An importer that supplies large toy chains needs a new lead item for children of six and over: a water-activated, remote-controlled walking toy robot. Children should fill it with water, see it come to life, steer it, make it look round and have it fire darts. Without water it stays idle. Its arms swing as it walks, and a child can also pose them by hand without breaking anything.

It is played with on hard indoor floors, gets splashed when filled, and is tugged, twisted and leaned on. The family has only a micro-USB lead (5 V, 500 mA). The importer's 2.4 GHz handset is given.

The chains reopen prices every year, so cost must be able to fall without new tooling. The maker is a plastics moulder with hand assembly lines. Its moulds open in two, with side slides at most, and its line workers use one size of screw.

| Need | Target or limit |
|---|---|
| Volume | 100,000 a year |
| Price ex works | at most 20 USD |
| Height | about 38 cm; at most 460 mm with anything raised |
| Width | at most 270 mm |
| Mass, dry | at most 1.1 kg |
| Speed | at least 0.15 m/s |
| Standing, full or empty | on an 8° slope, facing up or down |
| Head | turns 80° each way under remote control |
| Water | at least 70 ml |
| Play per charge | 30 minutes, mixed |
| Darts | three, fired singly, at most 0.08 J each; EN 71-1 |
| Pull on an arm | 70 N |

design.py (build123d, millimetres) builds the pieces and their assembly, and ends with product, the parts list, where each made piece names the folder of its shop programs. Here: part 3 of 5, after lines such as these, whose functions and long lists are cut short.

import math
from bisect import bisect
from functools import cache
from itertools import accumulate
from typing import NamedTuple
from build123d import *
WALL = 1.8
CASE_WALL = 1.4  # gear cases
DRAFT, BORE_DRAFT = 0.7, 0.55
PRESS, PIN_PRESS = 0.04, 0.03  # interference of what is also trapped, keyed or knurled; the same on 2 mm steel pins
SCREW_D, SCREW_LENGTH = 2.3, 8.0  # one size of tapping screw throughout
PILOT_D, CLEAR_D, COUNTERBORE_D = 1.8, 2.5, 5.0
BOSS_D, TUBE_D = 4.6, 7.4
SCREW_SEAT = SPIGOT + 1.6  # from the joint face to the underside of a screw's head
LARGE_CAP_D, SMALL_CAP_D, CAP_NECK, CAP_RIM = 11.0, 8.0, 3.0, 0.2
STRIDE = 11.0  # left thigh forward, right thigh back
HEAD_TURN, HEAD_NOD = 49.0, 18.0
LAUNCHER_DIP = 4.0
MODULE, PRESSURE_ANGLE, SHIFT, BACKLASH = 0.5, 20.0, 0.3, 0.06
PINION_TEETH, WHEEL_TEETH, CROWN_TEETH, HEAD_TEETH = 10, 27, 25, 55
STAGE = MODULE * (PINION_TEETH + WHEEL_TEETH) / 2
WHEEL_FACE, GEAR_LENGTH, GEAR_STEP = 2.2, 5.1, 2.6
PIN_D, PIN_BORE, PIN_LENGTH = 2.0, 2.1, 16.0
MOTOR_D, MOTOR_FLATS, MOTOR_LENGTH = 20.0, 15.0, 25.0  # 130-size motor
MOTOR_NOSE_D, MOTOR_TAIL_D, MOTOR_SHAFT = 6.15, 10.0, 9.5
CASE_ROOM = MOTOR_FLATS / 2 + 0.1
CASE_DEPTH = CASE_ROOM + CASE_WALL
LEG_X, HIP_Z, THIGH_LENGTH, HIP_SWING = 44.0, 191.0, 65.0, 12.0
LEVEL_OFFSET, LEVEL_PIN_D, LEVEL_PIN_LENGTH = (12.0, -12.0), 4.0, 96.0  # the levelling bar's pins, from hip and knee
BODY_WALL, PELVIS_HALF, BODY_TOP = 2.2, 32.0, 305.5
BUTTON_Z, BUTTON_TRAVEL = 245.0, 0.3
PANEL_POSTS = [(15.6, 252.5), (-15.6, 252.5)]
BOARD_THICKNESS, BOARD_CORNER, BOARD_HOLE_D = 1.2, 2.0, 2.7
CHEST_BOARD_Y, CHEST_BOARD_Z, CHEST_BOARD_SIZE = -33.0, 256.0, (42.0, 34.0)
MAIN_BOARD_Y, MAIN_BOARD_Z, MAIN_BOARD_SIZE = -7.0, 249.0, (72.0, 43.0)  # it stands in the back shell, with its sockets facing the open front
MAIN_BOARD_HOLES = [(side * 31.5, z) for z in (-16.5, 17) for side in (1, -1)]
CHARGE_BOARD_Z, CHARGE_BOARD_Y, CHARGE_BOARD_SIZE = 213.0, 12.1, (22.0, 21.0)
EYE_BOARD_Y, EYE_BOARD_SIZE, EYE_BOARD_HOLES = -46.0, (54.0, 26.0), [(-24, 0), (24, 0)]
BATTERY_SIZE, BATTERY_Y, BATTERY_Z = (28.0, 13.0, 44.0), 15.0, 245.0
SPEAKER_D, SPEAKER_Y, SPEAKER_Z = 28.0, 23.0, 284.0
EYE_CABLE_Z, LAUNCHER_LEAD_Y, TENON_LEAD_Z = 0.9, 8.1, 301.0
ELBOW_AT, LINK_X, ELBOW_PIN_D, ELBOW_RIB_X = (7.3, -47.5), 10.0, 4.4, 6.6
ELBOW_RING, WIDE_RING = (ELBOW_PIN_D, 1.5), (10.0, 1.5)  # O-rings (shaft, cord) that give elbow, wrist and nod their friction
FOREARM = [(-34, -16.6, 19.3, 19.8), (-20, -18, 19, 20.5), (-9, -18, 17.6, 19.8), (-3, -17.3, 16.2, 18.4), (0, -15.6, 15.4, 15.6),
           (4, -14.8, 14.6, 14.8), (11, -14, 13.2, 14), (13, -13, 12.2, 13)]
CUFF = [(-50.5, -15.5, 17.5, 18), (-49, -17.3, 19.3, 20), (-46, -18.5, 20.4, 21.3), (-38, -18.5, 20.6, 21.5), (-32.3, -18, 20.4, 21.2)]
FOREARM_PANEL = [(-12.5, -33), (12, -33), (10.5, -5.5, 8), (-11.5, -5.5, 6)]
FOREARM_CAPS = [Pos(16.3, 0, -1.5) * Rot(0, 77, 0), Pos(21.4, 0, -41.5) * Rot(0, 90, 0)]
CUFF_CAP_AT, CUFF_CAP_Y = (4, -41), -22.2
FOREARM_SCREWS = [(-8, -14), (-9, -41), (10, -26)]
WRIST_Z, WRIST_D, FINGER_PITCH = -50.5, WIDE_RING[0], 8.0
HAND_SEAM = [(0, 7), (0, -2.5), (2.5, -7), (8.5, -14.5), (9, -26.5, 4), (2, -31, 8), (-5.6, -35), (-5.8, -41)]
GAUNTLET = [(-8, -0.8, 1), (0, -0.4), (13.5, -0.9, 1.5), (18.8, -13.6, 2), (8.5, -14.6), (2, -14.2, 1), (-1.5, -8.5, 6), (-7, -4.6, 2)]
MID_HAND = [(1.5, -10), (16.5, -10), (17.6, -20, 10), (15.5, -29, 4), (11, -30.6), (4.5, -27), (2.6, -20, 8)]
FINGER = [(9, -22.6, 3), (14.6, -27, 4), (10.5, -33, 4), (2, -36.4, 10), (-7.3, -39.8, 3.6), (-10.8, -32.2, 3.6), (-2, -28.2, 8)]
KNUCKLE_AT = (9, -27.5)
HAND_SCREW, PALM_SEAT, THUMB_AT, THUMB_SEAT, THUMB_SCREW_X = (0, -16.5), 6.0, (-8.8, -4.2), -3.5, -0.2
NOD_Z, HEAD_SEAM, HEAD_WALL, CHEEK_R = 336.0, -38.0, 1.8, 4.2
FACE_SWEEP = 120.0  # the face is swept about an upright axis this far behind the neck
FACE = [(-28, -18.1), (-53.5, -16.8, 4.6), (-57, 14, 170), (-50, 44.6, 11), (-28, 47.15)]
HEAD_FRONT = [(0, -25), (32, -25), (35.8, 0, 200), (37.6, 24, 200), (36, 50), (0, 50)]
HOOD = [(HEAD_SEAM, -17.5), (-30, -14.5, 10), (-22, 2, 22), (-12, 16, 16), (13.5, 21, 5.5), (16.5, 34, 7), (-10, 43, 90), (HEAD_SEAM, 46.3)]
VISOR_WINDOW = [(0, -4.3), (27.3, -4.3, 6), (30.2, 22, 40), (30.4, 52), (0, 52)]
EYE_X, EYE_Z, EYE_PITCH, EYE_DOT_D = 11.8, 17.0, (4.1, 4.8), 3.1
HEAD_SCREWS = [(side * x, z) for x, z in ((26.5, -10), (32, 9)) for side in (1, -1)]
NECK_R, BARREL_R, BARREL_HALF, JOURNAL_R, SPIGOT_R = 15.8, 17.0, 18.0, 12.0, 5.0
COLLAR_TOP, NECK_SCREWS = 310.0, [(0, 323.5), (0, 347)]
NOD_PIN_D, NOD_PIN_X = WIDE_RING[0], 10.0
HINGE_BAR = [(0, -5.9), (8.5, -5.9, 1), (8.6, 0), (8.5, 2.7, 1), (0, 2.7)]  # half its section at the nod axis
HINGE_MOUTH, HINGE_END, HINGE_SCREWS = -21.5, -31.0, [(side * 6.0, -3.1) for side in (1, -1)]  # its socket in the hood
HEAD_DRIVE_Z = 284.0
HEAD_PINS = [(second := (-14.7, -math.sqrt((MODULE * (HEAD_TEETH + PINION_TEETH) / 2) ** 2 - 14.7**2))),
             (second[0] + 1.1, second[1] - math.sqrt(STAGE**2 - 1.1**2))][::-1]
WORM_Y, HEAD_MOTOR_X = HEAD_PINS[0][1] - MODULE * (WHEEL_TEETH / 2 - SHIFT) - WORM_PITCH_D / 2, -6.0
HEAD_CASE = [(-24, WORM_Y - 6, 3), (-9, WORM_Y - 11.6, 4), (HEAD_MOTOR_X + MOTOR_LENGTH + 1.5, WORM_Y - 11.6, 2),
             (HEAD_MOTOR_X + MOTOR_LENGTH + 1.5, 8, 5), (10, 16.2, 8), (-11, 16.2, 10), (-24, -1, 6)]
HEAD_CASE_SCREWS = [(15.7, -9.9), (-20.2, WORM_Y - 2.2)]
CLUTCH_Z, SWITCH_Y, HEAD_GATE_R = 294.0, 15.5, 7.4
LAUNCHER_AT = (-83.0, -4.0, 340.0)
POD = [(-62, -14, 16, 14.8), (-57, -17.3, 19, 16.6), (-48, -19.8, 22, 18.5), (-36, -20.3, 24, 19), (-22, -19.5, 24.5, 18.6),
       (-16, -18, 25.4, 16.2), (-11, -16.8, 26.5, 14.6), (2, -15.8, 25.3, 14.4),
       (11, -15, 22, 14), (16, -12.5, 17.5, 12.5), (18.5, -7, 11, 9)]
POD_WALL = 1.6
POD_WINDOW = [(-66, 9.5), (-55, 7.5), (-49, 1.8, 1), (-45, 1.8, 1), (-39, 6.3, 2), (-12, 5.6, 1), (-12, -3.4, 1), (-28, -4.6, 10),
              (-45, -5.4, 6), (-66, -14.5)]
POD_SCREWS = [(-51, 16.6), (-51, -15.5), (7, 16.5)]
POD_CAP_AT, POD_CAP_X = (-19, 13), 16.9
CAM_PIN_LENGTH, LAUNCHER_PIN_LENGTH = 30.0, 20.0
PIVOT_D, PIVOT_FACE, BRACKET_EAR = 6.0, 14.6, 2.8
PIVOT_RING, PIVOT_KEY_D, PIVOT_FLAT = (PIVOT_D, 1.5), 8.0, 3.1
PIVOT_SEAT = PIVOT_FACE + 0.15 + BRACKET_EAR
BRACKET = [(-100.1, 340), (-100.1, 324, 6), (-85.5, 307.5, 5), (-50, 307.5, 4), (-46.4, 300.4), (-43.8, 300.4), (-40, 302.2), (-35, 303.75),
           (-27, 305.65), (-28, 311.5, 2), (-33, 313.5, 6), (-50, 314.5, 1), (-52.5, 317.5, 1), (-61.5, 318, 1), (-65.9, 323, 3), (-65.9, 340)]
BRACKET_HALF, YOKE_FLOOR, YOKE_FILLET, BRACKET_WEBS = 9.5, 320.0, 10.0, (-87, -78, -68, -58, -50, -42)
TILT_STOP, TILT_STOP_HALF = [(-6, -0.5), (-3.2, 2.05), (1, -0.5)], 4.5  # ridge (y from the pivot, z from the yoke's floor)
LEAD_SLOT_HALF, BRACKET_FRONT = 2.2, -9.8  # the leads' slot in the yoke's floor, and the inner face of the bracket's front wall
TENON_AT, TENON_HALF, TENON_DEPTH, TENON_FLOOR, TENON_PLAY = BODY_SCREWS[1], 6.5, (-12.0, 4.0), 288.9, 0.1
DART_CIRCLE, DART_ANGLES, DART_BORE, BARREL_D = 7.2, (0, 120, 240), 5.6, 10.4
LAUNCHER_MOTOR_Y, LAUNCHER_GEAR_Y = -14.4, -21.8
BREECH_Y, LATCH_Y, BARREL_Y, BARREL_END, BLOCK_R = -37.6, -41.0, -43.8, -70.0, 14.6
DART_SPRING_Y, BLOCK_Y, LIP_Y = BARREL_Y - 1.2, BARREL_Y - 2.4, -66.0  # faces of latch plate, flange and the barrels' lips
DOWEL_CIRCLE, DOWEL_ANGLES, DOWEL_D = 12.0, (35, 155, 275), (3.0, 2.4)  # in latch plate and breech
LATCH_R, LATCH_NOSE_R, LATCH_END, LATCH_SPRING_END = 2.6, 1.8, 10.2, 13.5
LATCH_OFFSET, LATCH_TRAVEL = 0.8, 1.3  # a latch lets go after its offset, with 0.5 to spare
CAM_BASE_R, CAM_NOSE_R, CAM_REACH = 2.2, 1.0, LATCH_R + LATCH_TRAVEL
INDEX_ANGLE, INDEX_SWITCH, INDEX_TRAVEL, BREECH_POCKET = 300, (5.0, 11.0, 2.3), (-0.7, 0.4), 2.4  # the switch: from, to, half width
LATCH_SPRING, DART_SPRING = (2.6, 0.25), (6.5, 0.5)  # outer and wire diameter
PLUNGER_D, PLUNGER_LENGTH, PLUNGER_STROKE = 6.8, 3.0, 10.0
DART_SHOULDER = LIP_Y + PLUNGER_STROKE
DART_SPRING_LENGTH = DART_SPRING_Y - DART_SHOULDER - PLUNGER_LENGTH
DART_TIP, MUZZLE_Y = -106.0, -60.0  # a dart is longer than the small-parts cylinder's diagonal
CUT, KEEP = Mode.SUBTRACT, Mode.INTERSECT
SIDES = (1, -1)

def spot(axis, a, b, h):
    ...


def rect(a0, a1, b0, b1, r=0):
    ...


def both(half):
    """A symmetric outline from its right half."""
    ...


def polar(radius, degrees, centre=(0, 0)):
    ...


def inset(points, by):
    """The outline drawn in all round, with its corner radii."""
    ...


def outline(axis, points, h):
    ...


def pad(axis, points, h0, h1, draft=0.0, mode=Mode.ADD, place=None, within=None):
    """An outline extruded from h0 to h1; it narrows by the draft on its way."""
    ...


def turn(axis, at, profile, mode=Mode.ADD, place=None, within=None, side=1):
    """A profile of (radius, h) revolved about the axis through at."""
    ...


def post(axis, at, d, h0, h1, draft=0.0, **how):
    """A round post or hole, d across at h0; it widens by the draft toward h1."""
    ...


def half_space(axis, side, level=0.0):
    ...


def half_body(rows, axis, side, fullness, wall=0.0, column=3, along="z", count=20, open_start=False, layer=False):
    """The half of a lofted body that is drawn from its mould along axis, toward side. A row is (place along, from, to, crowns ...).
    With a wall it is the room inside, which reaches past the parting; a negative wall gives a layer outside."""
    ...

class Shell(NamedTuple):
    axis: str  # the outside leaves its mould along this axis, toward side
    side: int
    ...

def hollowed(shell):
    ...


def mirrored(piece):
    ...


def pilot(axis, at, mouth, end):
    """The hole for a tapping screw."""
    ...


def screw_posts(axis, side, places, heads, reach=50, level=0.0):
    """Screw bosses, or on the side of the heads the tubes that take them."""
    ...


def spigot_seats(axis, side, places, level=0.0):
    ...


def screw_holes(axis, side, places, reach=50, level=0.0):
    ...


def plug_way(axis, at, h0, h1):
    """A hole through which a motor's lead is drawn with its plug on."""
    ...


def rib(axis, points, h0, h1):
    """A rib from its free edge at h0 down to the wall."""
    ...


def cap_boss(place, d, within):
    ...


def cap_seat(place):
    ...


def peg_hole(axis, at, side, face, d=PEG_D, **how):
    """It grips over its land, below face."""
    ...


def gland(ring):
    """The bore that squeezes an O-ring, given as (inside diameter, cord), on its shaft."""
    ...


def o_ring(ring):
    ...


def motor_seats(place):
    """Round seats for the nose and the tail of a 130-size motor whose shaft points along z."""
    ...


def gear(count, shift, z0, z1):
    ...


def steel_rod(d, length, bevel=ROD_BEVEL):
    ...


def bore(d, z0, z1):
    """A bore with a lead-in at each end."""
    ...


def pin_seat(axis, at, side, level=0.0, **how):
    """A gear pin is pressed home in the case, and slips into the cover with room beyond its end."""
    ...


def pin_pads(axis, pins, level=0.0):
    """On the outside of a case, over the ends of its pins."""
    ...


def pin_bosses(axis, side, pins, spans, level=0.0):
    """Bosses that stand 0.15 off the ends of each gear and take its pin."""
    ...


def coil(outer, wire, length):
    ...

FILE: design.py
@cache
def forearm_shell(side):
    half = half_space("y", side)
    with BuildPart() as skin:
        add(half_body(FOREARM, "y", side, (3.8, 3.4), count=20))
        pad("x", [(-2, 13.3), (-18, 3), (-18, 14)], -20, 20, mode=CUT)  # room for the elbow to bend
        add(half_body(CUFF, "y", side, (4.6, 3.8), count=8))
        for place in FOREARM_CAPS:
            cap_boss(place, SMALL_CAP_D, half)
        if side < 0:
            post("y", CUFF_CAP_AT, SMALL_CAP_D + 2, CUFF_CAP_Y, CUFF_CAP_Y + 2.7, 15)
            with BuildPart():
                add(half_body(FOREARM, "y", side, (3.8, 3.4), -0.6, count=20, layer=True))
                pad("y", FOREARM_PANEL, -5, -25, 3, mode=KEEP)
    with BuildPart() as room:
        add(half_body(FOREARM, "y", side, (3.8, 3.4), WALL, count=20, open_start=True))
        add(half_body(CUFF, "y", side, (4.6, 3.8), WALL, count=8))
        pad("y", rect(-11.3, 8.6, 6, 15), -side, 6.6 if side > 0 else -10.5, DRAFT)
        turn("z", (0, 0), [(0, WRIST_Z - 1), (WRIST_D / 2 + 0.1, WRIST_Z - 1), (WRIST_D / 2 + 0.1, WRIST_Z + 1), (gland(WIDE_RING) / 2, WRIST_Z + 1),
                           (gland(WIDE_RING) / 2, WRIST_Z + 3), (0, WRIST_Z + 3)])
        for place in FOREARM_CAPS:
            cap_seat(place)
    with BuildPart() as fittings:
        screw_posts("y", side, FOREARM_SCREWS, heads=1, reach=25)
        for hand in SIDES:
            rib("y", rect(hand * ELBOW_RIB_X, hand * (ELBOW_RIB_X + 3.2), -5, 3.4 if side < 0 else 5), 0, side * 25)
            rib("y", rect(hand * (ELBOW_RIB_X + 1.6), hand * (ELBOW_RIB_X + 3.3), -5.1, 5.1), 0, side * 25)
            post("x", (0, 0), gland(ELBOW_RING), hand * (ELBOW_RIB_X + 1.55), hand * 11, mode=CUT)
        post("x", (0, 0), ELBOW_PIN_D + 0.2, -10, 10, mode=CUT)
        rib("y", rect(-7.8, 7.8, WRIST_Z + 1.2, WRIST_Z + 2.8), 0, side * 25)  # deepens the gland of the wrist's ring
        post("z", (0, 0), gland(WIDE_RING), WRIST_Z, WRIST_Z + 3, mode=CUT)
        if side < 0:
            post("y", CUFF_CAP_AT, 6, CUFF_CAP_Y + 4.2, -25, DRAFT)
    with BuildPart() as openings:
        if side < 0:
            pad("y", [(-11.3, 15), (-10.8, 1.5, 5), (7.6, 1.5, 5), (8.6, 15)], -9, -25, -DRAFT)
            peg_hole("y", CUFF_CAP_AT, side, -CUFF_CAP_Y)
        else:
            screw_holes("y", side, FOREARM_SCREWS, 26)
    return Shell("y", side, skin.part, room.part, fittings.part, openings.part)


@cache
def make_left_forearm_front():
    return hollowed(forearm_shell(-1))


@cache
def make_left_forearm_back():
    return hollowed(forearm_shell(1))


def make_right_forearm_front():
    return mirrored(make_left_forearm_front())


def make_right_forearm_back():
    return mirrored(make_left_forearm_back())


def beside_hand_seam(side):
    return pad("y", [*HAND_SEAM, (side * 60, HAND_SEAM[-1][1]), (side * 60, HAND_SEAM[0][1])], -60, 60, mode=Mode.PRIVATE)


def hand_block(profile, y0, y1, bevel, side, count=1):
    """A block of the hand, or a row of fingers, bevelled at the ends and drafted toward one side."""
    pitch = (y1 - y0) / count
    grooves = [(y0 + k * pitch + dy, by) for k in range(1, count) for dy, by in ((-bevel, 0), (0, bevel), (bevel, 0))]
    ends = [outline("y", inset(profile, by), y).outer_wire()
            for y, by in ((y0 - 0.3, bevel + 0.3), (y0 + bevel, 0), *grooves, (y1 - bevel, 0), (y1 + 0.3, bevel + 0.3))]
    wedge = pad("x", rect(y0 - 0.15, y1 + 0.15, -50, 10), 4 - side * 16, 4 + side * 22, DRAFT, mode=Mode.PRIVATE)
    add(Solid.make_loft(ends, ruled=True).intersect(wedge).solids())


def hand_blank(side):
    hand_block(GAUNTLET, -16.3, 16.3, 0.9, side)
    hand_block(MID_HAND, -14.2, 14.2, 1.2, side)
    hand_block(FINGER, -2 * FINGER_PITCH - 0.2, 2 * FINGER_PITCH + 0.2, 1.3, side, 4)  # four fingers of one outline, parted by grooves
    for end in SIDES:
        turn("y", KNUCKLE_AT, [(0, 13), (4.4, 13), (4.3, 16.2, 0.4), (3.6, 16.22), (3.4, 16.16), (3.2, 16.23), (0.8, 16.27), (0, 16.27)], side=end)
    turn("z", (0, 0), [(WRIST_D / 2, -1.5), (WRIST_D / 2, 2.95), (7.2, 3.02), (7.2, 4.5), (3.2, 4.6), (3.2, -1.5)])


@cache
def make_left_hand():
    with BuildPart() as part:
        hand_blank(1)
        pad("x", [(-11, -3, 2), (11, -3, 2), (12.4, -14), (9.5, -24, 3), (-9.5, -24, 3), (-12.4, -14)], 10, 22, 3,
            within=pad("y", [(9, -2), (15.2, -2), (20.2, -13.5, 3), (18.6, -25), (9, -25)], -20, 20, mode=Mode.PRIVATE))  # armour on the back of the hand
        for y in (-5, 0, 5):
            post("x", (y, -9), 2.8, 17.3, 22, 10, mode=CUT)
        add(beside_hand_seam(1), mode=KEEP)
        pad("x", rect(-12.2, 12.2, -27.5, -2.8, 2), -5, 20, DRAFT, mode=CUT,
            within=pad("y", [(-6, 0), (11.2, 0), (16.6, -14), (15.4, -24), (12, -29), (-6, -29)], -20, 20, mode=Mode.PRIVATE))
        post("x", THUMB_AT, COUNTERBORE_D, 2.2, -1, DRAFT, mode=CUT)  # room for the head of the thumb's screw
        post("x", HAND_SCREW, BOSS_D, 8.7, 17, BORE_DRAFT)
        pilot("x", HAND_SCREW, 8, 16.5)
    return part.part


@cache
def make_left_palm():
    with BuildPart() as part:
        hand_blank(-1)
        add(beside_hand_seam(-1), mode=KEEP)
        pad("x", rect(-4, 13, -5.4, -2.4, 1), 5, -3.6, DRAFT, mode=CUT)
        for end in SIDES:
            pad("x", rect(*sorted((end * 4.4, end * 12)), -25.5, -12.5, 1.5), 10, 5.2, DRAFT, mode=CUT)
        post("x", HAND_SCREW, CLEAR_D, -5, 10, mode=CUT)
        post("x", HAND_SCREW, COUNTERBORE_D, PALM_SEAT, -6, DRAFT, mode=CUT)
        post("x", THUMB_AT, CLEAR_D, THUMB_SEAT, 5, BORE_DRAFT, mode=CUT)
        post("x", THUMB_AT, COUNTERBORE_D, THUMB_SCREW_X, 5, DRAFT, mode=CUT)
        pad("x", rect(THUMB_AT[0] - 4.1, THUMB_AT[0] + 4.1, -9, 1), THUMB_SEAT, -12, -DRAFT, mode=CUT)  # seat of the thumb
    return part.part


def make_right_hand():
    return mirrored(make_left_hand())


def make_right_palm():
    return mirrored(make_left_palm())


def thumb_core():
    return post("x", (0, 0), PILOT_D, -5.1, 20, BORE_DRAFT, mode=Mode.PRIVATE)


def make_thumb():  # from its seat on the palm
    profile = [(0, 3.2), (-5.6, 3, 3), (-9.6, -3.5, 5), (-11.3, -9.5, 4), (-9.5, -15.5, 3), (-3.8, -16.5, 2), (-1.8, -13, 2),
               (-6.4, -10.5, 2), (-5.2, -5.5, 3), (0, -3.6)]
    with BuildPart() as part:
        for side in SIDES:
            pad("y", profile, 0, side * 3.8, 4)
            turn("y", (-8.4, -8.5), [(0, 3), (2.1, 3), (1.9, 4.3, 0.4), (0, 4.3)], side=side)
        for side in SIDES:
            post("y", (-8.4, -8.5), 2.2, side * 0.8, side * 5, 3, mode=CUT)
        add(thumb_core(), mode=CUT)
    return part.part


def make_elbow_ring():  # runs dry
    return o_ring(ELBOW_RING)


def make_wide_ring():  # greased
    return o_ring(WIDE_RING)


# ---------------------------------------------------------------- Head and neck

def face_body(wall, mode=Mode.ADD):
    """The face, bowed from cheek to cheek, this far inside the bezel's outside."""
    profile = outline("x", inset(FACE, wall), 0).rotate(Axis((0, FACE_SWEEP, 0), (0, 0, 1)), -20)
    revolve(profile, Axis((0, FACE_SWEEP, 0), (0, 0, 1)), 40, mode=mode)


def head_outline(side, wall, h1, mode=KEEP):
    """The cheeks, drafted away from the seam."""
    pad("y", inset(both(HEAD_FRONT), wall), HEAD_SEAM - side * (wall > 0), h1, 4.0 if side > 0 else 2.5, mode=mode)


def round_cheeks(part, radius, wall=0.0):
    """Rounds the edges along which the cheeks meet top, face and underside."""
    fillet([e for e in part.edges() if min(abs((e @ t).X) for t in (0, 0.5, 1)) > 27 and abs((e @ 0.5).Y - HEAD_SEAM) > 0.01 + wall
            and abs((e % 0.5).X) < 0.6 and (faces := [f for f in part.faces() if any(e.is_same(k) for k in f.edges())])
            and faces[0].normal_at(e @ 0.5).get_angle(faces[1].normal_at(e @ 0.5)) > 30], radius)


@cache
def bezel_shell():
    with BuildPart() as skin:
        face_body(0)
        head_outline(-1, 0, -65)
        round_cheeks(skin, CHEEK_R)
        with BuildPart(mode=CUT):
            pad("y", rect(-5.5, 5.5, -11.6, -7.6, 1.8), -47, -65)
            face_body(0.6, CUT)
    with BuildPart() as room:
        face_body(HEAD_WALL)
        head_outline(-1, HEAD_WALL, -65)
        round_cheeks(room, CHEEK_R - HEAD_WALL, HEAD_WALL)
    with BuildPart() as fittings:
        for x, z in HEAD_SCREWS[2:]:
            post("y", (x + math.copysign(2, x), z), 4, HEAD_SEAM - 0.1, -62, DRAFT)  # ties the boss to the cheek
        screw_posts("y", -1, HEAD_SCREWS, heads=1, reach=25, level=HEAD_SEAM)
    with BuildPart() as openings:
        pad("y", both(VISOR_WINDOW), HEAD_SEAM, -65, -DRAFT)
    return Shell("y", -1, skin.part, room.part, fittings.part, openings.part, None, HEAD_SEAM)


def make_head_bezel():
    return hollowed(bezel_shell())


def face_liner(front, back):
    """A curved sheet behind the bezel, notched for its screw bosses."""
    with BuildPart() as skin:
        face_body(front)
        pad("y", both([(0, -6.5), (29.5, -6.5, 2), (31.3, 4), (29.3, 5.8, 1), (29.3, 12.2, 1), (33.3, 14), (33, 34),
                       (31.2, 41), (31.2, 50), (0, 50)]), HEAD_SEAM - 0.1, -65, DRAFT, mode=KEEP)
    with BuildPart() as room:
        face_body(back)
    return skin.part, room.part


@cache
def visor_shell():
    return Shell("y", -1, *face_liner(HEAD_WALL + 0.05, HEAD_WALL + 1.35), parting=HEAD_SEAM - 0.1)


def make_visor():
    return hollowed(visor_shell())


EYE_DOTS = [(side * EYE_X + (i - 1.5) * EYE_PITCH[0], EYE_Z + (k - 1.5) * EYE_PITCH[1]) for side in SIDES for i in range(4) for k in range(4)]
MASK_FRONT, MASK_BACK = HEAD_WALL + 1.4, HEAD_WALL + 2.7


@cache
def mask_shell():
    with BuildPart() as openings:
        with Locations([(x, 0, z) for x, z in EYE_DOTS]):
            add(post("y", (0, 0), EYE_DOT_D, -47.5, -60, mode=Mode.PRIVATE))
    return Shell("y", -1, *face_liner(MASK_FRONT, MASK_BACK), None, openings.part, None, HEAD_SEAM - 0.1)


def make_eye_mask():
    return hollowed(mask_shell())


def make_eye_diffuser():  # its studs are the dots of the eyes
    with BuildPart() as part:
        with Locations([(x, 0, z) for x, z in EYE_DOTS]):
            add(post("y", (0, 0), EYE_DOT_D - 0.2, EYE_BOARD_Y - 1.8, -60, -BORE_DRAFT, mode=Mode.PRIVATE))
        face_body(MASK_FRONT + 0.1, KEEP)
        pad("y", rect(-21, 21, EYE_Z - 10, EYE_Z + 10, 2), EYE_BOARD_Y - 1.2, EYE_BOARD_Y - 2.3)
        for hand in SIDES:  # feet on the eye board
            pad("y", rect(-19, 19, EYE_Z + hand * 8.9, EYE_Z + hand * 10), EYE_BOARD_Y - 1.2, EYE_BOARD_Y - 0.05)
    return part.part


@cache
def hood_shell():
    top, socket, floor = HOOD[-3:], rect(-10.3, 10.3, -7.6, 4.4, 1.5), HINGE_END - SCREW_SEAT
    with BuildPart() as skin:
        pad("x", HOOD, -45, 45)
        head_outline(1, 0, 25)
        round_cheeks(skin, CHEEK_R)
        pad("y", rect(-30.4, 30.4, 30, 60, 1.5), HEAD_SEAM, 25, -DRAFT, mode=CUT,
            within=pad("x", [(top[0][0] + 9, top[0][1] - 3), *((p[0], p[1] - HEAD_WALL, *p[2:]) for p in top[1:]), (HEAD_SEAM, 62), (30, 62)],
                       -40, 40, mode=Mode.PRIVATE))
        pad("y", socket, HINGE_MOUTH, HINGE_MOUTH - 7, -DRAFT)
    with BuildPart() as room:
        pad("x", [(HEAD_SEAM - 1, -15.9), (-31.2, -13.1, 9), (-23.6, 2.8, 23), (-13, 17.6, 17), (12, 22.6, 3.7), (14.4, 32, 5.5),
                  (-10.3, 39.3, 88), (HEAD_SEAM - 1, 42.7)], -45, 45)
        head_outline(1, HEAD_WALL, 25)
        round_cheeks(room, CHEEK_R - HEAD_WALL, HEAD_WALL)
        spigot_seats("y", 1, HEAD_SCREWS, HEAD_SEAM)
    with BuildPart() as fittings:
        screw_posts("y", 1, HEAD_SCREWS, heads=1, reach=40, level=HEAD_SEAM)
        pad("y", socket, floor, -15, -DRAFT)  # the hinge's bar plugs in here, and two ribs spread its moment
        for hand in SIDES:
            rib("y", rect(*sorted((hand * 8.8, hand * 10)), -16, 18), floor, -5)
            post("y", (hand * 17, -2.5), 3, -48.7, -20, BORE_DRAFT)  # keeps mask and visor against the bezel
        for x, z in EYE_BOARD_HOLES:
            post("y", (x, EYE_Z + z), BOSS_D, EYE_BOARD_Y + BOARD_THICKNESS, 0, BORE_DRAFT)
            pilot("y", (x, EYE_Z + z), EYE_BOARD_Y, EYE_BOARD_Y + 15)
    with BuildPart() as openings:
        screw_holes("y", 1, HEAD_SCREWS, 50, HEAD_SEAM)
        pad("y", inset(both(HINGE_BAR), -0.05), 0, HINGE_END, BORE_DRAFT)
        for at in HINGE_SCREWS:
            post("y", at, CLEAR_D, floor - 0.1, HINGE_END)
        pad("y", rect(-4.8, 4.8, EYE_CABLE_Z - 2.3, EYE_CABLE_Z + 1.5, 0.5), floor - 0.1, HINGE_END)  # passes a 5-way JST ZH housing, 9 x 3.4
    return Shell("y", 1, skin.part, room.part, fittings.part, openings.part, None, HEAD_SEAM)


def make_head_hood():
    return hollowed(hood_shell())


def make_head_hinge():  # an O-ring on each journal keeps the head where it is nodded
    r = NOD_PIN_D / 2
    with BuildPart() as part:
        pad("y", both(HINGE_BAR), 0, HINGE_END, BORE_DRAFT)
        pad("y", both(HINGE_BAR), 0, 3, 10)
        pad("z", both([(0, HINGE_END - 1), (3.5, HINGE_END - 1), (3.5, -10), (6.3, -5), (6.3, 4), (0, 4)]), -3.8, 4, -DRAFT, mode=CUT)  # the eye cable lies in it
        for hand in SIDES:
            turn("x", (0, 0), [(0, NOD_PIN_X - 2), (r + 1.5, NOD_PIN_X - 1.9), (r + 1.5, NOD_PIN_X - 0.8), (r, NOD_PIN_X - 0.75),
                               (r, NOD_PIN_X + 2.4, 0.3), (0.8, NOD_PIN_X + 2.5), (0, NOD_PIN_X + 2.5)], side=hand)
        for at in HINGE_SCREWS:
            post("y", at, PILOT_D, HINGE_END, HINGE_END + 9, mode=CUT)
    return part.part


NECK_LUG_Z = (298.4, 301.2)


@cache
def neck_shell(side):
    half, foot = half_space("y", side), HEAD_DRIVE_Z + 3
    with BuildPart() as skin:
        turn("z", (0, 0), [(0, foot), (SPIGOT_R - 0.4, foot), (SPIGOT_R, foot + 0.5), (SPIGOT_R, 299), (7, 301.2), (JOURNAL_R - 0.2, 301.4),
                           (JOURNAL_R - 0.2, BODY_TOP - 2.65), (JOURNAL_R - 2, BODY_TOP - 2.55), (JOURNAL_R - 2, BODY_TOP + 0.25),
                           (JOURNAL_R, BODY_TOP + 0.35), (JOURNAL_R, COLLAR_TOP - 0.25), (18, COLLAR_TOP + 0.05), (18, COLLAR_TOP + 2.4, 0.6),
                           (NECK_R, COLLAR_TOP + 2.6), (NECK_R, NOD_Z), (0, NOD_Z)], within=half)
        turn("x", (0, NOD_Z), [(0, -BARREL_HALF - 0.6), (2, -BARREL_HALF - 0.6), (BARREL_R, -BARREL_HALF, 3), (BARREL_R, BARREL_HALF, 3),
                               (2, BARREL_HALF + 0.6), (0, BARREL_HALF + 0.6)], within=half)
        pad("y", rect(-17.6, 17.6, COLLAR_TOP + 1, COLLAR_TOP + 6.5, 0.8), 0, side * 3, 2)
        pad("y", rect(-3.5, 3.5, COLLAR_TOP + 1, COLLAR_TOP + 6.5, 0.8), side * 12, side * 17.4, 2)
        if side > 0:  # meets the stops, and presses the centre switch
            pad("z", [(-2.2, 3), (2.2, 3), (2.2, 10.4), (0.6, 11.8), (-0.6, 11.8), (-2.2, 10.4)], NECK_LUG_Z[0] - 1, NECK_LUG_Z[1] + 1,
                within=pad("y", rect(-2.15, 2.15, NECK_LUG_Z[0], NECK_LUG_Z[1] + 0.5), 2, 12.5, DRAFT, mode=Mode.PRIVATE))
    with BuildPart() as room:
        turn("z", (0, 0), [(0, foot - 1), (3.3, foot - 1), (3.3, 299.8), (JOURNAL_R - 3.8, 304), (JOURNAL_R - 3.8, BODY_TOP + 1.5),
                           (JOURNAL_R - 1.8, COLLAR_TOP + 1.4), (NECK_R - WALL, COLLAR_TOP + 2), (NECK_R - WALL, NOD_Z), (0, NOD_Z)])
        turn("x", (0, NOD_Z), [(0, WALL - BARREL_HALF - 0.6), (2, WALL - BARREL_HALF - 0.6), (BARREL_R - WALL, WALL - BARREL_HALF, 1.3),
                               (BARREL_R - WALL, BARREL_HALF - WALL, 1.3), (2, BARREL_HALF - WALL + 0.6), (0, BARREL_HALF - WALL + 0.6)])
    with BuildPart() as fittings:
        screw_posts("y", side, NECK_SCREWS, heads=-1, reach=20)
        for hand in SIDES:
            rib("y", rect(hand * (NOD_PIN_X - 0.55), hand * (NOD_PIN_X + 2.5), NOD_Z - 8, NOD_Z + 8), 0, side * 20)
            post("x", (0, NOD_Z), gland(WIDE_RING), hand * (NOD_PIN_X - 1), hand * (NOD_PIN_X + 1.3), mode=CUT)
        post("x", (0, NOD_Z), NOD_PIN_D + 0.2, -14, 14, mode=CUT)
    with BuildPart() as openings:
        screw_holes("y", side, NECK_SCREWS, 20)
        pad("y", rect(-8.8, 8.8, NOD_Z - 5.85, NOD_Z + 9.8, 0.5), -9, -20, -DRAFT)  # its edges stop the nod
    return Shell("y", side, skin.part, room.part, fittings.part, openings.part if side < 0 else None)


def make_neck_front():
    return hollowed(neck_shell(-1))


def make_neck_back():
    return hollowed(neck_shell(1))


HEAD_MOTOR = Pos(HEAD_MOTOR_X, WORM_Y, HEAD_DRIVE_Z) * Rot(0, -90, 0)
HEAD_GEAR_Z = [HEAD_DRIVE_Z - WHEEL_FACE / 2 + GEAR_STEP * k for k in range(3)]


@cache
def head_case_shell(side):
    level, front = HEAD_DRIVE_Z, HEAD_CASE[1][1]

    def bevel(size):
        pad("x", [(front - 1, level + side * (CASE_DEPTH - size - 1)), (front + size + 1, level + side * (CASE_DEPTH + 1)),
                  (front - 1, level + side * (CASE_DEPTH + 1))], -30, 30, mode=CUT)

    with BuildPart() as skin:
        pad("z", HEAD_CASE, level, level + side * CASE_DEPTH, DRAFT)
        bevel(2.8)
        pin_pads("z", HEAD_PINS * (side > 0), level)
    with BuildPart() as room:
        pad("z", inset(HEAD_CASE, CASE_WALL - 0.1), level - side, level + side * CASE_ROOM, DRAFT)
        bevel(4.8)
        post("z", (0, 0), MOTOR_TAIL_D + 0.1, 1 - MOTOR_LENGTH, -MOTOR_LENGTH - 3, place=HEAD_MOTOR)
        for at in HEAD_PINS:
            pin_seat("z", at, side, level)
    with BuildPart() as fittings:
        rib("z", rect(HEAD_MOTOR_X - 1.4, HEAD_MOTOR_X - 0.2, WORM_Y - 12, WORM_Y + 4.6), level, level + side * CASE_DEPTH)
        motor_seats(HEAD_MOTOR)
        if side > 0:
            x, y = HEAD_CASE_SCREWS[1]
            post("z", (x - 2, y), 4, level + 0.1, level + CASE_DEPTH + 1, DRAFT)  # ties the boss to the wall
        screw_posts("z", side, HEAD_CASE_SCREWS, heads=-1, reach=CASE_DEPTH, level=level)
        pin_bosses("z", side, HEAD_PINS, [(z - level, z - level + GEAR_LENGTH) for z in HEAD_GEAR_Z], level)
        for at in HEAD_PINS:
            pin_seat("z", at, side, level, mode=CUT)
        if side < 0:
            post("z", (0, 0), 12.6, level - 0.5, level - CASE_DEPTH, DRAFT)
    with BuildPart() as openings:
        if side > 0:
            post("z", (0, 0), 2 * SPIGOT_R + 3.3, level + CASE_ROOM - 0.1, level + CASE_DEPTH + 1)
            for hand in SIDES:
                post("z", (hand * 4, SWITCH_Y - 2), 1.6 - PRESS if hand > 0 else 1.9, level + CASE_ROOM - 0.1, level + CASE_DEPTH + 1)
        else:
            post("z", (0, 0), 2 * SPIGOT_R, level, level - CASE_DEPTH - 1, DRAFT)  # passes the eye cable's plug
            screw_holes("z", side, HEAD_CASE_SCREWS, CASE_DEPTH + 1, level)
            plug_way("z", (HEAD_MOTOR_X + MOTOR_LENGTH - 3.5, WORM_Y + 7), level - CASE_ROOM + 0.1, level - CASE_DEPTH - 1)
    return Shell("z", side, skin.part, room.part, fittings.part, openings.part, None, level)


def make_head_gear_case():
    return hollowed(head_case_shell(1))


def make_head_gear_cover():
    return hollowed(head_case_shell(-1))


def make_head_gear():  # the ring presses the tips of its four long fingers on the neck; they slip at about 0.09 N m
    z, top = HEAD_GEAR_Z[2], CLUTCH_Z + 3.6
    with BuildPart() as part:
        gear(HEAD_TEETH, -SHIFT, z, z + WHEEL_FACE)
        post("z", (0, 0), 2 * SPIGOT_R + 3, HEAD_DRIVE_Z - 0.3, top)
        post("z", (0, 0), 2 * SPIGOT_R + 5.4, z + WHEEL_FACE, HEAD_DRIVE_Z + CASE_ROOM - 0.2)
        pad("z", rect(SPIGOT_R + 1, HEAD_GATE_R + 0.9, -0.9, 0.9), z, HEAD_DRIVE_Z - 0.3, DRAFT, place=Rot(0, 0, 45))  # keeps the gate off the hub's end
        bore(2 * SPIGOT_R - PRESS, CLUTCH_Z + 0.2, top)
        post("z", (0, 0), 2 * SPIGOT_R + 0.3, CLUTCH_Z + 0.35, HEAD_DRIVE_Z - 1, BORE_DRAFT, mode=CUT)
        for angle in (0, 90):
            pad("z", rect(-8, 8, -0.65, 0.65), top, z + WHEEL_FACE, 1, mode=CUT, place=Rot(0, 0, angle))
    return part.part


def make_clutch_ring():
    with BuildPart() as part:
        turn("z", (0, 0), rect(SPIGOT_R + 1.5 - PRESS / 2, SPIGOT_R + 2.1, 0, 3))
        pad("z", rect(0, 9, -0.6, 0.6), 0, 3, mode=CUT, place=Rot(0, 0, 45))
    return part.part


# ---------------------------------------------------------------- Launcher

LAUNCHER_MOTOR = Pos(0, LAUNCHER_MOTOR_Y, 0) * Rot(90, 0, 0)

CORE_R = BLOCK_R + 0.1 + CASE_WALL


def launcher_core(wall, within=None, mode=Mode.ADD):
    """The black case inside the pod; a negative wall gives the room that the pod leaves for it."""
    front, tail = MUZZLE_Y, LAUNCHER_MOTOR_Y + MOTOR_LENGTH + 1.5
    step = LAUNCHER_MOTOR_Y + 0.6
    turn("y", (0, 0), [(0, front + wall - 0.6), (14.3 - wall, front + wall, 0.8), (14.5 - wall, BLOCK_Y - 1.6 + wall),
                       (CORE_R - wall, BLOCK_Y - 1.5 + wall), (CORE_R - wall, step - 6 - wall), (12.6 - wall, step - wall), (0, step + 0.5 - wall)],
         within=within, mode=mode)
    turn("y", (0, STAGE), [(0, BREECH_Y - 1.5 + wall), (9 - wall, BREECH_Y - 1.25 + wall), (9 - wall, step - 2.7 - wall), (0, step - 2.45 - wall)],
         within=within, mode=mode)
    bevels = pad("y", inset([polar(17.6, 90 * k) for k in range(4)], wall), front, tail + 1, mode=Mode.PRIVATE)
    for side in SIDES:
        if within is None or within.center().X * side > 0:
            pad("x", inset(rect(step - 3, tail, -11.7, 11.7, 2), wall), -side * (wall > 0), side * (CASE_DEPTH - wall), DRAFT, mode=mode, within=bevels)


@cache
def core_shell(side):
    half = half_space("x", side)
    with BuildPart() as skin:
        launcher_core(0, half)
        pad("x", rect(-35, -22.5, -2.2, 3.4, 2.6), side * 15, side * (CORE_R + 1.4), 15)
        pad("x", rect(-21, -15.5, -1, 2.2, 0.5), side * 12, side * (CORE_R + 0.8), 3)
    with BuildPart() as room:
        launcher_core(CASE_WALL)
        post("y", (0, 0), 2 * DART_CIRCLE + BARREL_D + 0.5, MUZZLE_Y - 1, MUZZLE_Y + 3)
        post("z", (0, 0), MOTOR_TAIL_D + 0.1, 1 - MOTOR_LENGTH, -MOTOR_LENGTH - 3, place=LAUNCHER_MOTOR)
        pad("x", rect(LAUNCHER_MOTOR_Y + MOTOR_LENGTH - 4.5, LAUNCHER_MOTOR_Y + MOTOR_LENGTH - 0.5, -13, -9), -side, side * 3, 2)  # the motor's leads
        pad("x", rect(BLOCK_Y, BREECH_Y + 0.1, -CORE_R - 1, -13), -side, side * 1.6)  # keyway of latch plate and breech, and room for the block's gate scar
        pad("x", rect(-22, -13, -CORE_R - 1, -12), -side, side * 1.2)  # the index switch's leads
        y, z = POD_SCREWS[0]
        pad("x", rect(y - 2.8, y + 2.8, 10.5, z), -side, side * 6, DRAFT)  # opens the thin floor of the notch for this screw's tube
    with BuildPart() as fittings:
        rib("x", rect(LAUNCHER_MOTOR_Y - 1.4, LAUNCHER_MOTOR_Y - 0.2, -18, 18), 0, side * 17)
        rib("x", rect(LAUNCHER_GEAR_Y + 0.2, LAUNCHER_GEAR_Y + 1.6, STAGE - 4, 18), 0, side * 17)
        rib("x", rect(BREECH_Y + 0.2, BREECH_Y + 1.3, -18, 18), 0, side * 17)
        post("y", (0, 0), 25.8, BREECH_Y - 1, BREECH_Y + 2, mode=CUT)
        post("y", (0, STAGE), 15.2, BREECH_Y, LAUNCHER_GEAR_Y + 0.1, mode=CUT)
        motor_seats(LAUNCHER_MOTOR)
        pad("x", rect(-22, -13, -CORE_R - 1, -12), -side, side * 1.2, mode=CUT)
        post("y", (0, STAGE), PIN_D + 0.05, LAUNCHER_GEAR_Y, LAUNCHER_GEAR_Y + 2.2, mode=CUT)
    with BuildPart() as openings:
        for at in POD_SCREWS[:2]:
            post("x", at, TUBE_D + 0.3, 0, side * 18, DRAFT)
    return Shell("x", side, skin.part, room.part, fittings.part, openings.part)


def make_launcher_inner_case():
    return hollowed(core_shell(1))


def make_launcher_outer_case():
    return hollowed(core_shell(-1))


def pivot_key(side):
    """The flatted hole in an ear of the bracket, which keeps a pivot cap from turning."""
    return post("x", (0, 0), PIVOT_KEY_D - PRESS, side * (PIVOT_FACE - 0.5), side * 80, mode=Mode.PRIVATE,
                within=half_space("z", 1, -PIVOT_FLAT - 0.02))


@cache
def pod_shell(side):
    with BuildPart() as skin:
        add(half_body(POD, "x", side, (2.3, 2.5), along="y", count=20))
        post("x", (0, 0), 20, side * PIVOT_FACE, side * 9, 10)
        post("x", POD_CAP_AT, SMALL_CAP_D + 0.4, side * POD_CAP_X, side * 11, 10)
    with BuildPart() as room:
        add(half_body(POD, "x", side, (2.3, 2.5), POD_WALL, along="y", count=20, open_start=True))
        launcher_core(-0.1)
        post("y", (0, 0), 29, MUZZLE_Y - 5, MUZZLE_Y + 1)
        post("z", (0, LAUNCHER_LEAD_Y), 4, -10, -18)  # the leads of motor and index switch
        spigot_seats("x", side, POD_SCREWS * (side > 0))
    with BuildPart() as fittings:
        screw_posts("x", side, POD_SCREWS, heads=1, reach=20)
        post("x", (0, 0), gland(PIVOT_RING) + 2.6, side * (CASE_DEPTH + 0.05), side * 16, DRAFT)
        rib("x", rect(LAUNCHER_MOTOR_Y + MOTOR_LENGTH + 1.7, LAUNCHER_MOTOR_Y + MOTOR_LENGTH + 2.9, -5, 10), side * 5.5, side * 16)
        for z in (-12.5, 12.5):
            rib("x", rect(-12, 1.5, z - 0.6, z + 0.6), side * 2, side * 18)
    with BuildPart() as openings:
        pad("x", POD_WINDOW, side * 4, side * 22, -DRAFT)
        post("x", (0, 0), PIVOT_D + 0.1, side * (CASE_DEPTH - 0.1), side * 16, BORE_DRAFT)
        post("x", (0, 0), gland(PIVOT_RING), side * (PIVOT_FACE - 1.9), side * 16)
        peg_hole("x", POD_CAP_AT, side, POD_CAP_X)
        post("x", POD_CAP_AT, SMALL_CAP_D + 0.8, side * POD_CAP_X, side * 20, 10)
        if side > 0:
            screw_holes("x", side, POD_SCREWS, 20)
    return Shell("x", side, skin.part, room.part, fittings.part, openings.part)


def make_launcher_inner_shell():
    return hollowed(pod_shell(1))


def make_launcher_outer_shell():
    return hollowed(pod_shell(-1))


def dart_places():
    """Each barrel, with x pointing away from the launcher's axis."""
    return [Rot(0, -angle, 0) for angle in DART_ANGLES]


def block_disc(y0, y1, dowel_d):
    """A keyed disc that is pressed on the barrel block's dowels."""
    post("y", (0, 0), 2 * BLOCK_R, y0, y1)
    pad("y", rect(-1.5, 1.5, -CORE_R + 0.5, -BLOCK_R + 1), y0, y1)
    for angle in DOWEL_ANGLES:
        post("y", polar(DOWEL_CIRCLE, angle), dowel_d, y0, y1, mode=CUT)


def spring_chambers():
    """The barrels' bores behind their lips; spring and plunger go in from the rear, and can't leave by the muzzle."""
    return [post("y", (DART_CIRCLE, 0), PLUNGER_D + 0.2, LIP_Y, DART_SPRING_Y, BORE_DRAFT, mode=Mode.PRIVATE, place=place) for place in dart_places()]


def make_barrel_block():
    with BuildPart() as part:
        post("y", (0, 0), 2 * BLOCK_R, BLOCK_Y, DART_SPRING_Y)
        post("y", (0, 0), 4.6, MUZZLE_Y - 2, BLOCK_Y, BORE_DRAFT)
        for place in dart_places():
            turn("y", (DART_CIRCLE, 0), [(0, BLOCK_Y), (BARREL_D / 2, BLOCK_Y), (BARREL_D / 2 - 0.35, BARREL_END, 0.6), (0, BARREL_END)], place=place)
            turn("y", (DART_CIRCLE, 0), [(0, LIP_Y), (DART_BORE / 2, LIP_Y), (DART_BORE / 2, LIP_Y - 1.5), (DART_BORE / 2 + 0.6, BARREL_END),
                                         (0, BARREL_END)], mode=CUT, place=place)
        add(spring_chambers(), mode=CUT)
        root, tip = ((d + PRESS) / 2 for d in DOWEL_D)
        for angle in DOWEL_ANGLES:  # they keep the two gear pins at their distance
            turn("y", polar(DOWEL_CIRCLE, angle), [(0, DART_SPRING_Y), (root + 0.01, DART_SPRING_Y), (root - 0.01, DART_SPRING_Y + 2),
                                                   (tip + 0.01, LATCH_Y), (tip - 0.01, LATCH_Y + 2), (tip - 0.3, BREECH_Y - 0.1), (0, BREECH_Y - 0.1)])
        post("y", (0, 0), PIN_D - PIN_PRESS, DART_SPRING_Y, DART_SPRING_Y - 9.8, mode=CUT)
    return part.part


def make_dart_plunger():  # along z; the dart's shoulder pushes it back, and the barrel's lip stops it
    with BuildPart() as part:
        post("z", (0, 0), PLUNGER_D, 0, PLUNGER_LENGTH)
        bore(3.9, 0, PLUNGER_LENGTH)
    return part.part


def make_latch_plate():  # the dart springs stand on its face, and the latches slide in its back
    channel = LATCH_END + LATCH_TRAVEL + 0.3
    with BuildPart() as part:
        block_disc(DART_SPRING_Y, LATCH_Y, DOWEL_D[0])
        for place in dart_places():
            post("y", (DART_CIRCLE, 0), 3.9, DART_SPRING_Y, LATCH_Y, DRAFT, mode=CUT, place=place)
            pad("y", [(0, -3.1), (LATCH_END - 2.1, -3.1), (LATCH_END - 2.1, -4.3), (channel, -4.3), (channel, -1.5), (LATCH_SPRING_END, -1.5),
                      (LATCH_SPRING_END, 1.5), (channel, 1.5), (channel, 4.3), (LATCH_END - 2.1, 4.3), (LATCH_END - 2.1, 3.1), (0, 3.1)],
                LATCH_Y, BARREL_Y, mode=CUT, place=place)
        post("y", (0, 0), 8.4, LATCH_Y, BARREL_Y, mode=CUT)
        post("y", (0, 0), PIN_BORE + 0.1, DART_SPRING_Y, BARREL_Y, mode=CUT)
    return part.part


ON_INDEX = Rot(0, -INDEX_ANGLE, 0)


def make_breech():  # closes the latches' channels; a dart that is pushed home stops on the floor of its pocket
    (inner, outer, half), floor = INDEX_SWITCH, LATCH_Y + BREECH_POCKET
    with BuildPart() as part:
        block_disc(LATCH_Y, BREECH_Y, DOWEL_D[1])
        post("y", (0, 0), 2 * CAM_REACH + 0.4, LATCH_Y, BREECH_Y, mode=CUT)
        for place in dart_places():
            post("y", (DART_CIRCLE, 0), 4, LATCH_Y, floor, mode=CUT, place=place)
        pad("y", rect(inner - 0.05, outer + 0.05, PRESS / 2 - half, half - PRESS / 2), LATCH_Y, floor, mode=CUT, place=ON_INDEX)
        pad("y", rect(0, inner, -0.8, 0.8), LATCH_Y, floor, mode=CUT, place=ON_INDEX)
        pad("y", rect(outer, BLOCK_R + 1, -1, 1), LATCH_Y, floor, mode=CUT, place=ON_INDEX)  # the switch's leads
        pad("y", rect(outer + 0.4, BLOCK_R + 1, -1, 1), floor, BREECH_Y, mode=CUT, place=ON_INDEX)
        post("y", (0, STAGE), PIN_D - PIN_PRESS, LATCH_Y + 1, BREECH_Y, mode=CUT)
    return part.part


def make_index_switch():  # detector switch; it is closed within 15 degrees of each of the cam's three rests
    (inner, outer, half), (free, spare) = INDEX_SWITCH, INDEX_TRAVEL
    with BuildPart() as part:
        pad("y", rect(inner, outer, -half, half), LATCH_Y + 0.1, LATCH_Y + BREECH_POCKET)
        for x0, x1, z in ((inner, inner + 2.5, 0.65), (inner + 3 + free, inner + 3.8 + spare, 1.05)):
            pad("y", rect(x0, x1, -z, z), LATCH_Y + 0.55, LATCH_Y + 1.95, mode=CUT)
    return part.part


def make_index_switch_plunger():
    head = INDEX_SWITCH[0] + 3
    with BuildPart() as part:
        for points in ([(CAM_REACH, -0.6, 0.57), (head, -0.6), (head, 0.6), (CAM_REACH, 0.6, 0.57)], rect(head, head + 0.8, -1, 1)):
            pad("y", points, LATCH_Y + 0.6, LATCH_Y + 1.9)
    return part.part


def make_dart_latch():  # the cam meets its round nose only 41 degrees before a shot, so all three are home for 37 of every 120
    apex = LATCH_R - LATCH_NOSE_R * (math.sqrt(2) - 1)
    with BuildPart() as part:
        pad("y", [(apex, 0, LATCH_NOSE_R), (apex + 3, -3), (LATCH_END - 2.1, -3), (LATCH_END - 2.1, -4.1), (LATCH_END, -4.1), (LATCH_END, 4.1),
                  (LATCH_END - 2.1, 4.1), (LATCH_END - 2.1, 3), (apex + 3, 3)], LATCH_Y - 0.1, BARREL_Y + 0.1)
        turn("y", (DART_CIRCLE - LATCH_OFFSET, 0),
             [(0, LATCH_Y), (1.95, LATCH_Y), (1.95, BARREL_Y + 0.8), (2.3, BARREL_Y + 0.1), (0, BARREL_Y + 0.1)], mode=CUT)
        post("y", (DART_CIRCLE - LATCH_TRAVEL, 0), 4, LATCH_Y, BARREL_Y, mode=CUT)
    return part.part


def make_latch_spring():
    return coil(*LATCH_SPRING, LATCH_SPRING_END - LATCH_END)


def make_dart_spring():
    return coil(*DART_SPRING, DART_SPRING_LENGTH)


CAM_GEAR_Y = LAUNCHER_GEAR_Y - 5 * GEAR_STEP


def make_firing_cam():  # along z; its nose lifts one latch after the other, and its three corners press the index switch
    end, nose = CAM_GEAR_Y - BARREL_Y - 0.15, (CAM_REACH - CAM_NOSE_R, 0)
    flank = math.degrees(math.acos((CAM_BASE_R - CAM_NOSE_R) / nose[0]))
    with BuildPart() as part:
        gear(WHEEL_TEETH, -SHIFT, 0, WHEEL_FACE)
        with BuildSketch(Plane.XY.offset(WHEEL_FACE)):
            with BuildLine():
                heel = ThreePointArc(polar(CAM_BASE_R, flank), (-CAM_BASE_R, 0), polar(CAM_BASE_R, -flank))
                tip = ThreePointArc(*(polar(CAM_NOSE_R, angle, nose) for angle in (flank, 0, -flank)))
                for k in (0, 1):
                    Line(heel @ k, tip @ k)
            make_face()
        extrude(amount=end - WHEEL_FACE)
        pad("z", [(*polar(CAM_REACH + CAM_NOSE_R, angle), CAM_NOSE_R) for angle in DART_ANGLES], WHEEL_FACE, CAM_GEAR_Y - LATCH_Y - 0.3)
        bore(PIN_BORE, 0, end)
    return part.part


def make_cam_pin():  # knurled in the barrel block
    return steel_rod(PIN_D, CAM_PIN_LENGTH)


def make_launcher_gear_pin():  # knurled in the breech
    return steel_rod(PIN_D, LAUNCHER_PIN_LENGTH)


def make_dart():  # along y, where it sits when latched
    shoulder, r, tail = DART_SHOULDER, DART_BORE / 2 - 0.15, LATCH_Y + BREECH_POCKET - 0.7
    with BuildPart() as part:
        turn("y", (0, 0), [(0, tail), (0.9, tail), (1.8, tail - 1.2), (1.8, LATCH_Y - 0.1), (1.1, LATCH_Y - 0.1),
                           (1.1, BARREL_Y - 0.1), (1.8, BARREL_Y - 0.8), (1.8, shoulder), (r, shoulder),
                           (r, shoulder - 1.6), (2, shoulder - 2), (2, DART_TIP + 14), (2.8, DART_TIP + 12, 1),
                           (2.7, DART_TIP, 2.4), (0, DART_TIP)])
        fin = both([(0, shoulder - 1), (r - 0.05, shoulder - 1), (r - 0.05, DART_TIP + 15), (5.2, DART_TIP + 12.5, 1), (5, DART_TIP + 7, 8),
                    (1.2, DART_TIP + 0.4), (0, DART_TIP + 0.4)])
        pad("z", fin, -0.9, 0.9)  # fins thick enough to fill
        pad("z", fin, -2, 2, place=Rot(0, 90, 0),
            within=pad("y", [(1, 0), (0.85, 6), (-0.85, 6), (-1, 0), (-0.85, -6), (0.85, -6)], DART_TIP, 0, mode=Mode.PRIVATE))
    return part.part


def lead_slot():
    """The launcher's leads drop through the yoke's floor, and swing in this slot under the pod's tail."""
    x0, y0, _ = LAUNCHER_AT
    slot = both([(LEAD_SLOT_HALF, BRACKET_FRONT, 2), (LEAD_SLOT_HALF + 0.3, y0 + 15)])
    return pad("z", slot, -3, 3, mode=Mode.PRIVATE, place=Pos(x0, 0, YOKE_FLOOR))


@cache
def bracket_shell():
    x0, y0, z0 = LAUNCHER_AT
    gap = PIVOT_FACE + 0.15
    left, right, floor = TENON_AT[0] - TENON_HALF, TENON_AT[0] + TENON_HALF, TENON_LEAD_Z - 1.4
    with BuildPart() as skin:
        for side in SIDES:
            pad("y", BRACKET, y0, y0 + side * BRACKET_HALF, 1)
            pad("y", rect(x0 - gap, x0 + gap, YOKE_FLOOR, z0 + 15, YOKE_FILLET), y0, y0 + side * 15, -1, mode=CUT)
        for side in SIDES:
            turn("x", (y0, z0), [(0, gap - 0.1), (12.6, gap + 0.35), (12.5, PIVOT_SEAT - 0.4, 0.8), (0.8, PIVOT_SEAT + 0.1), (0, PIVOT_SEAT + 0.1)],
                 side=side, place=Pos(x0, 0, 0))
        for end in TENON_DEPTH:
            pad("y", rect(left, right, TENON_FLOOR, 308, 2), y0, end, BORE_DRAFT)
        pad("x", TILT_STOP, -TILT_STOP_HALF, TILT_STOP_HALF, place=Pos(x0, y0, YOKE_FLOOR))  # the pod's tail lands on it at the top of its range
    with BuildPart() as room:  # hollow from behind; the leads lie on its webs
        pad("y", [(-92.5, 318), (-84.5, 309.6, 3), (-48.6, 309.6), (-45, 302.6), (left + 2.1, 302.6), (left + 2.1, floor), (right - 2.1, floor),
                  (right - 2.1, 310.4), (-34, 311.4), (-51.5, 312.4), (-54, 315.4), (-63, 316), (-64.5, 318)], BRACKET_FRONT, y0 + 15, -DRAFT)
        add(lead_slot())
        for x in BRACKET_WEBS:
            pad("y", rect(x - 0.7, x + 1.15, 300, YOKE_FLOOR), -0.5, TENON_DEPTH[0], -DRAFT, mode=CUT)
        pad("y", rect(right - 3, right + 1, floor, TENON_LEAD_Z + 1.3), -0.5, 10, -DRAFT)
        post("y", TENON_AT, TUBE_D + 0.25, 0, 5, DRAFT)
        post("y", TENON_AT, BOSS_D + 0.15, 0, TENON_DEPTH[0], DRAFT)
    with BuildPart() as side_cores:
        for side in SIDES:
            add(pivot_key(side).moved(Pos(LAUNCHER_AT)))
    return skin.part, room.part, side_cores.part


def make_launcher_bracket():
    with BuildPart() as part:
        skin, *cores = bracket_shell()
        add(skin)
        for core in cores:
            add(core, mode=CUT)
    return part.part


def make_pivot_cap():
    with BuildPart() as part:
        key, r = PIVOT_KEY_D / 2, PIVOT_D / 2
        turn("z", (0, 0), [(0, 1), (3.4, 1), (3.7, 1.3), (5, 1.3), (5.3, 1), (7, 1), (7.3, 1.3), (8.4, 1.3), (8.7, 1),
                           (9.8, 1), (10.1, 1.3), (11.3, 1.3, 0.5), (11.5, 0.05), (key, 0.05), (key, 0.5 - BRACKET_EAR),
                           (key - 0.3, 0.1 - BRACKET_EAR), (r, 0.1 - BRACKET_EAR), (r, -5), (r - 0.03, -7.6), (r - 0.5, -8.3),
                           (1.5, -8.3), (1.4, -0.6), (0, -0.6)])
        pad("z", rect(-5, 5, -5, -PIVOT_FLAT), 0.05, -BRACKET_EAR, mode=CUT)
    return part.part


def make_pivot_ring():  # runs dry: it holds the launcher's aim, and the cap in its place
    return o_ring(PIVOT_RING)


# ---------------------------------------------------------------- Boards and bought parts

def board(size, holes=()):
    with BuildPart() as part:
        with BuildSketch():
            RectangleRounded(*size, BOARD_CORNER)
            if holes:
                with Locations(*holes):
                    Circle(BOARD_HOLE_D / 2, mode=CUT)
        extrude(amount=BOARD_THICKNESS)
    return part.part


CHEST_BOARD_HOLES = [(x, z - CHEST_BOARD_Z) for x, z in PANEL_POSTS]


def make_main_board():
    return board(MAIN_BOARD_SIZE, MAIN_BOARD_HOLES)


def make_chest_board():
    return board(CHEST_BOARD_SIZE, CHEST_BOARD_HOLES)


def make_eye_board():
    return board(EYE_BOARD_SIZE, EYE_BOARD_HOLES)


def make_charge_board():
    return board(CHARGE_BOARD_SIZE)


def make_battery():
    with BuildPart() as part:
        Box(*BATTERY_SIZE)
        fillet(part.edges().filter_by(Axis.Z), 2.5)
    return part.part


def make_battery_pad():
    with BuildPart() as part:
        Box(22, 1, 36)
    return part.part


def make_speaker():
    with BuildPart() as part:
        r = SPEAKER_D / 2
        turn("z", (0, 0), [(0, -1.4), (5, -1.4), (r - 1.5, -0.2), (r - 1.5, 0), (r, 0), (r, -2), (r - 3, -2.6), (6.5, -3), (6.5, -5), (0, -5)])
    return part.part


def make_microphone():
    with BuildPart() as part:
        post("z", (0, 0), 6, 0, 3.5)
    return part.part


def make_power_switch():  # 6 x 6 mm tactile switch
    with BuildPart() as part:
        pad("z", rect(-3, 3, -3, 3), 0, 3.6)
        turn("z", (0, 0), [(0, 3.6), (1.8, 3.6), (1.8, 2.9), (2.3, 2.9), (2.3, 2 - BUTTON_TRAVEL), (0, 2 - BUTTON_TRAVEL)], mode=CUT)
    return part.part


def make_power_switch_plunger():
    with BuildPart() as part:
        turn("z", (0, 0), [(0, 2), (2.25, 2), (2.25, 2.9), (1.75, 2.9), (1.75, 5), (0, 5)])
    return part.part


def make_centre_switch():  # leaf switch; its pegs stand in the head's gear case
    with BuildPart() as part:
        pad("z", rect(-6, 6, -2.9, 0.4), 0, 8)
        for hand in SIDES:
            post("z", (hand * 4, -2), 1.6, -1.3, 0)
    return part.part


def make_centre_switch_leaf():
    with BuildPart() as part:
        pad("z", [(-6, -2.9), (-5.5, -2.9), (0, -4.2), (4.5, -3.4), (4.5, -3.55), (0, -4.35), (-6, -2.95)], 5.6, 7.8)
    return part.part


def make_screw():  # pan-head tapping screw
    with BuildPart() as part:
        r = SCREW_D / 2
        turn("z", (0, 0), [(0, -SCREW_LENGTH), (0.25, -SCREW_LENGTH), (r, 1.84 - SCREW_LENGTH), (r, 0), (2.2, 0), (2.2, 1.1), (1.45, 1.9), (0, 1.9)])
        for angle in (0, 90):
            pad("z", rect(-1.2, 1.2, -0.25, 0.25), 1, 2, mode=CUT, place=Rot(0, 0, angle))
    return part.part


# ---------------------------------------------------------------- Where everything stands (side 1 is the left, -1 the right)

BODY = Rot(0, 0, -90)
NECK = BODY * Rot(0, 0, HEAD_TURN)
HEAD = NECK * Pos(0, 0, NOD_Z) * Rot(-HEAD_NOD, 0, 0)
LAUNCHER = BODY * Pos(*LAUNCHER_AT) * Rot(LAUNCHER_DIP, 0, 0)
ALONG_X, FORWARD = Plane.YZ.location, Rot(90, 0, 0)


def facing(axis, side, at, h):
    return Plane(spot(axis, *at, h), z_dir=spot(axis, 0, 0, side)).location


def screws(axis, side, places, level=0.0):
    return [facing(axis, side, at, level + side * SCREW_SEAT) for at in places]


def handed(side, place):
    """A place on a left link, or its mirror image on the right one."""
    (x, y, z), (a, b, c) = place.position, place.orientation
    return Location((side * x, y, z), (a, side * b, side * c))


def turned(side):
    return Rot(0, 0, 90 - 90 * side)


def thigh(side):
    return BODY * Pos(side * LEG_X, 0, HIP_Z) * Rot(-side * STRIDE, 0, 0)


def shin(side):
    return BODY * Pos(side * LEG_X, -side * THIGH_LENGTH * math.sin(math.radians(STRIDE)), 0)


def bar(side):
    return BODY * Pos(side * LEG_X, LEVEL_OFFSET[0], HIP_Z + LEVEL_OFFSET[1]) * Rot(-side * STRIDE, 0, 0)
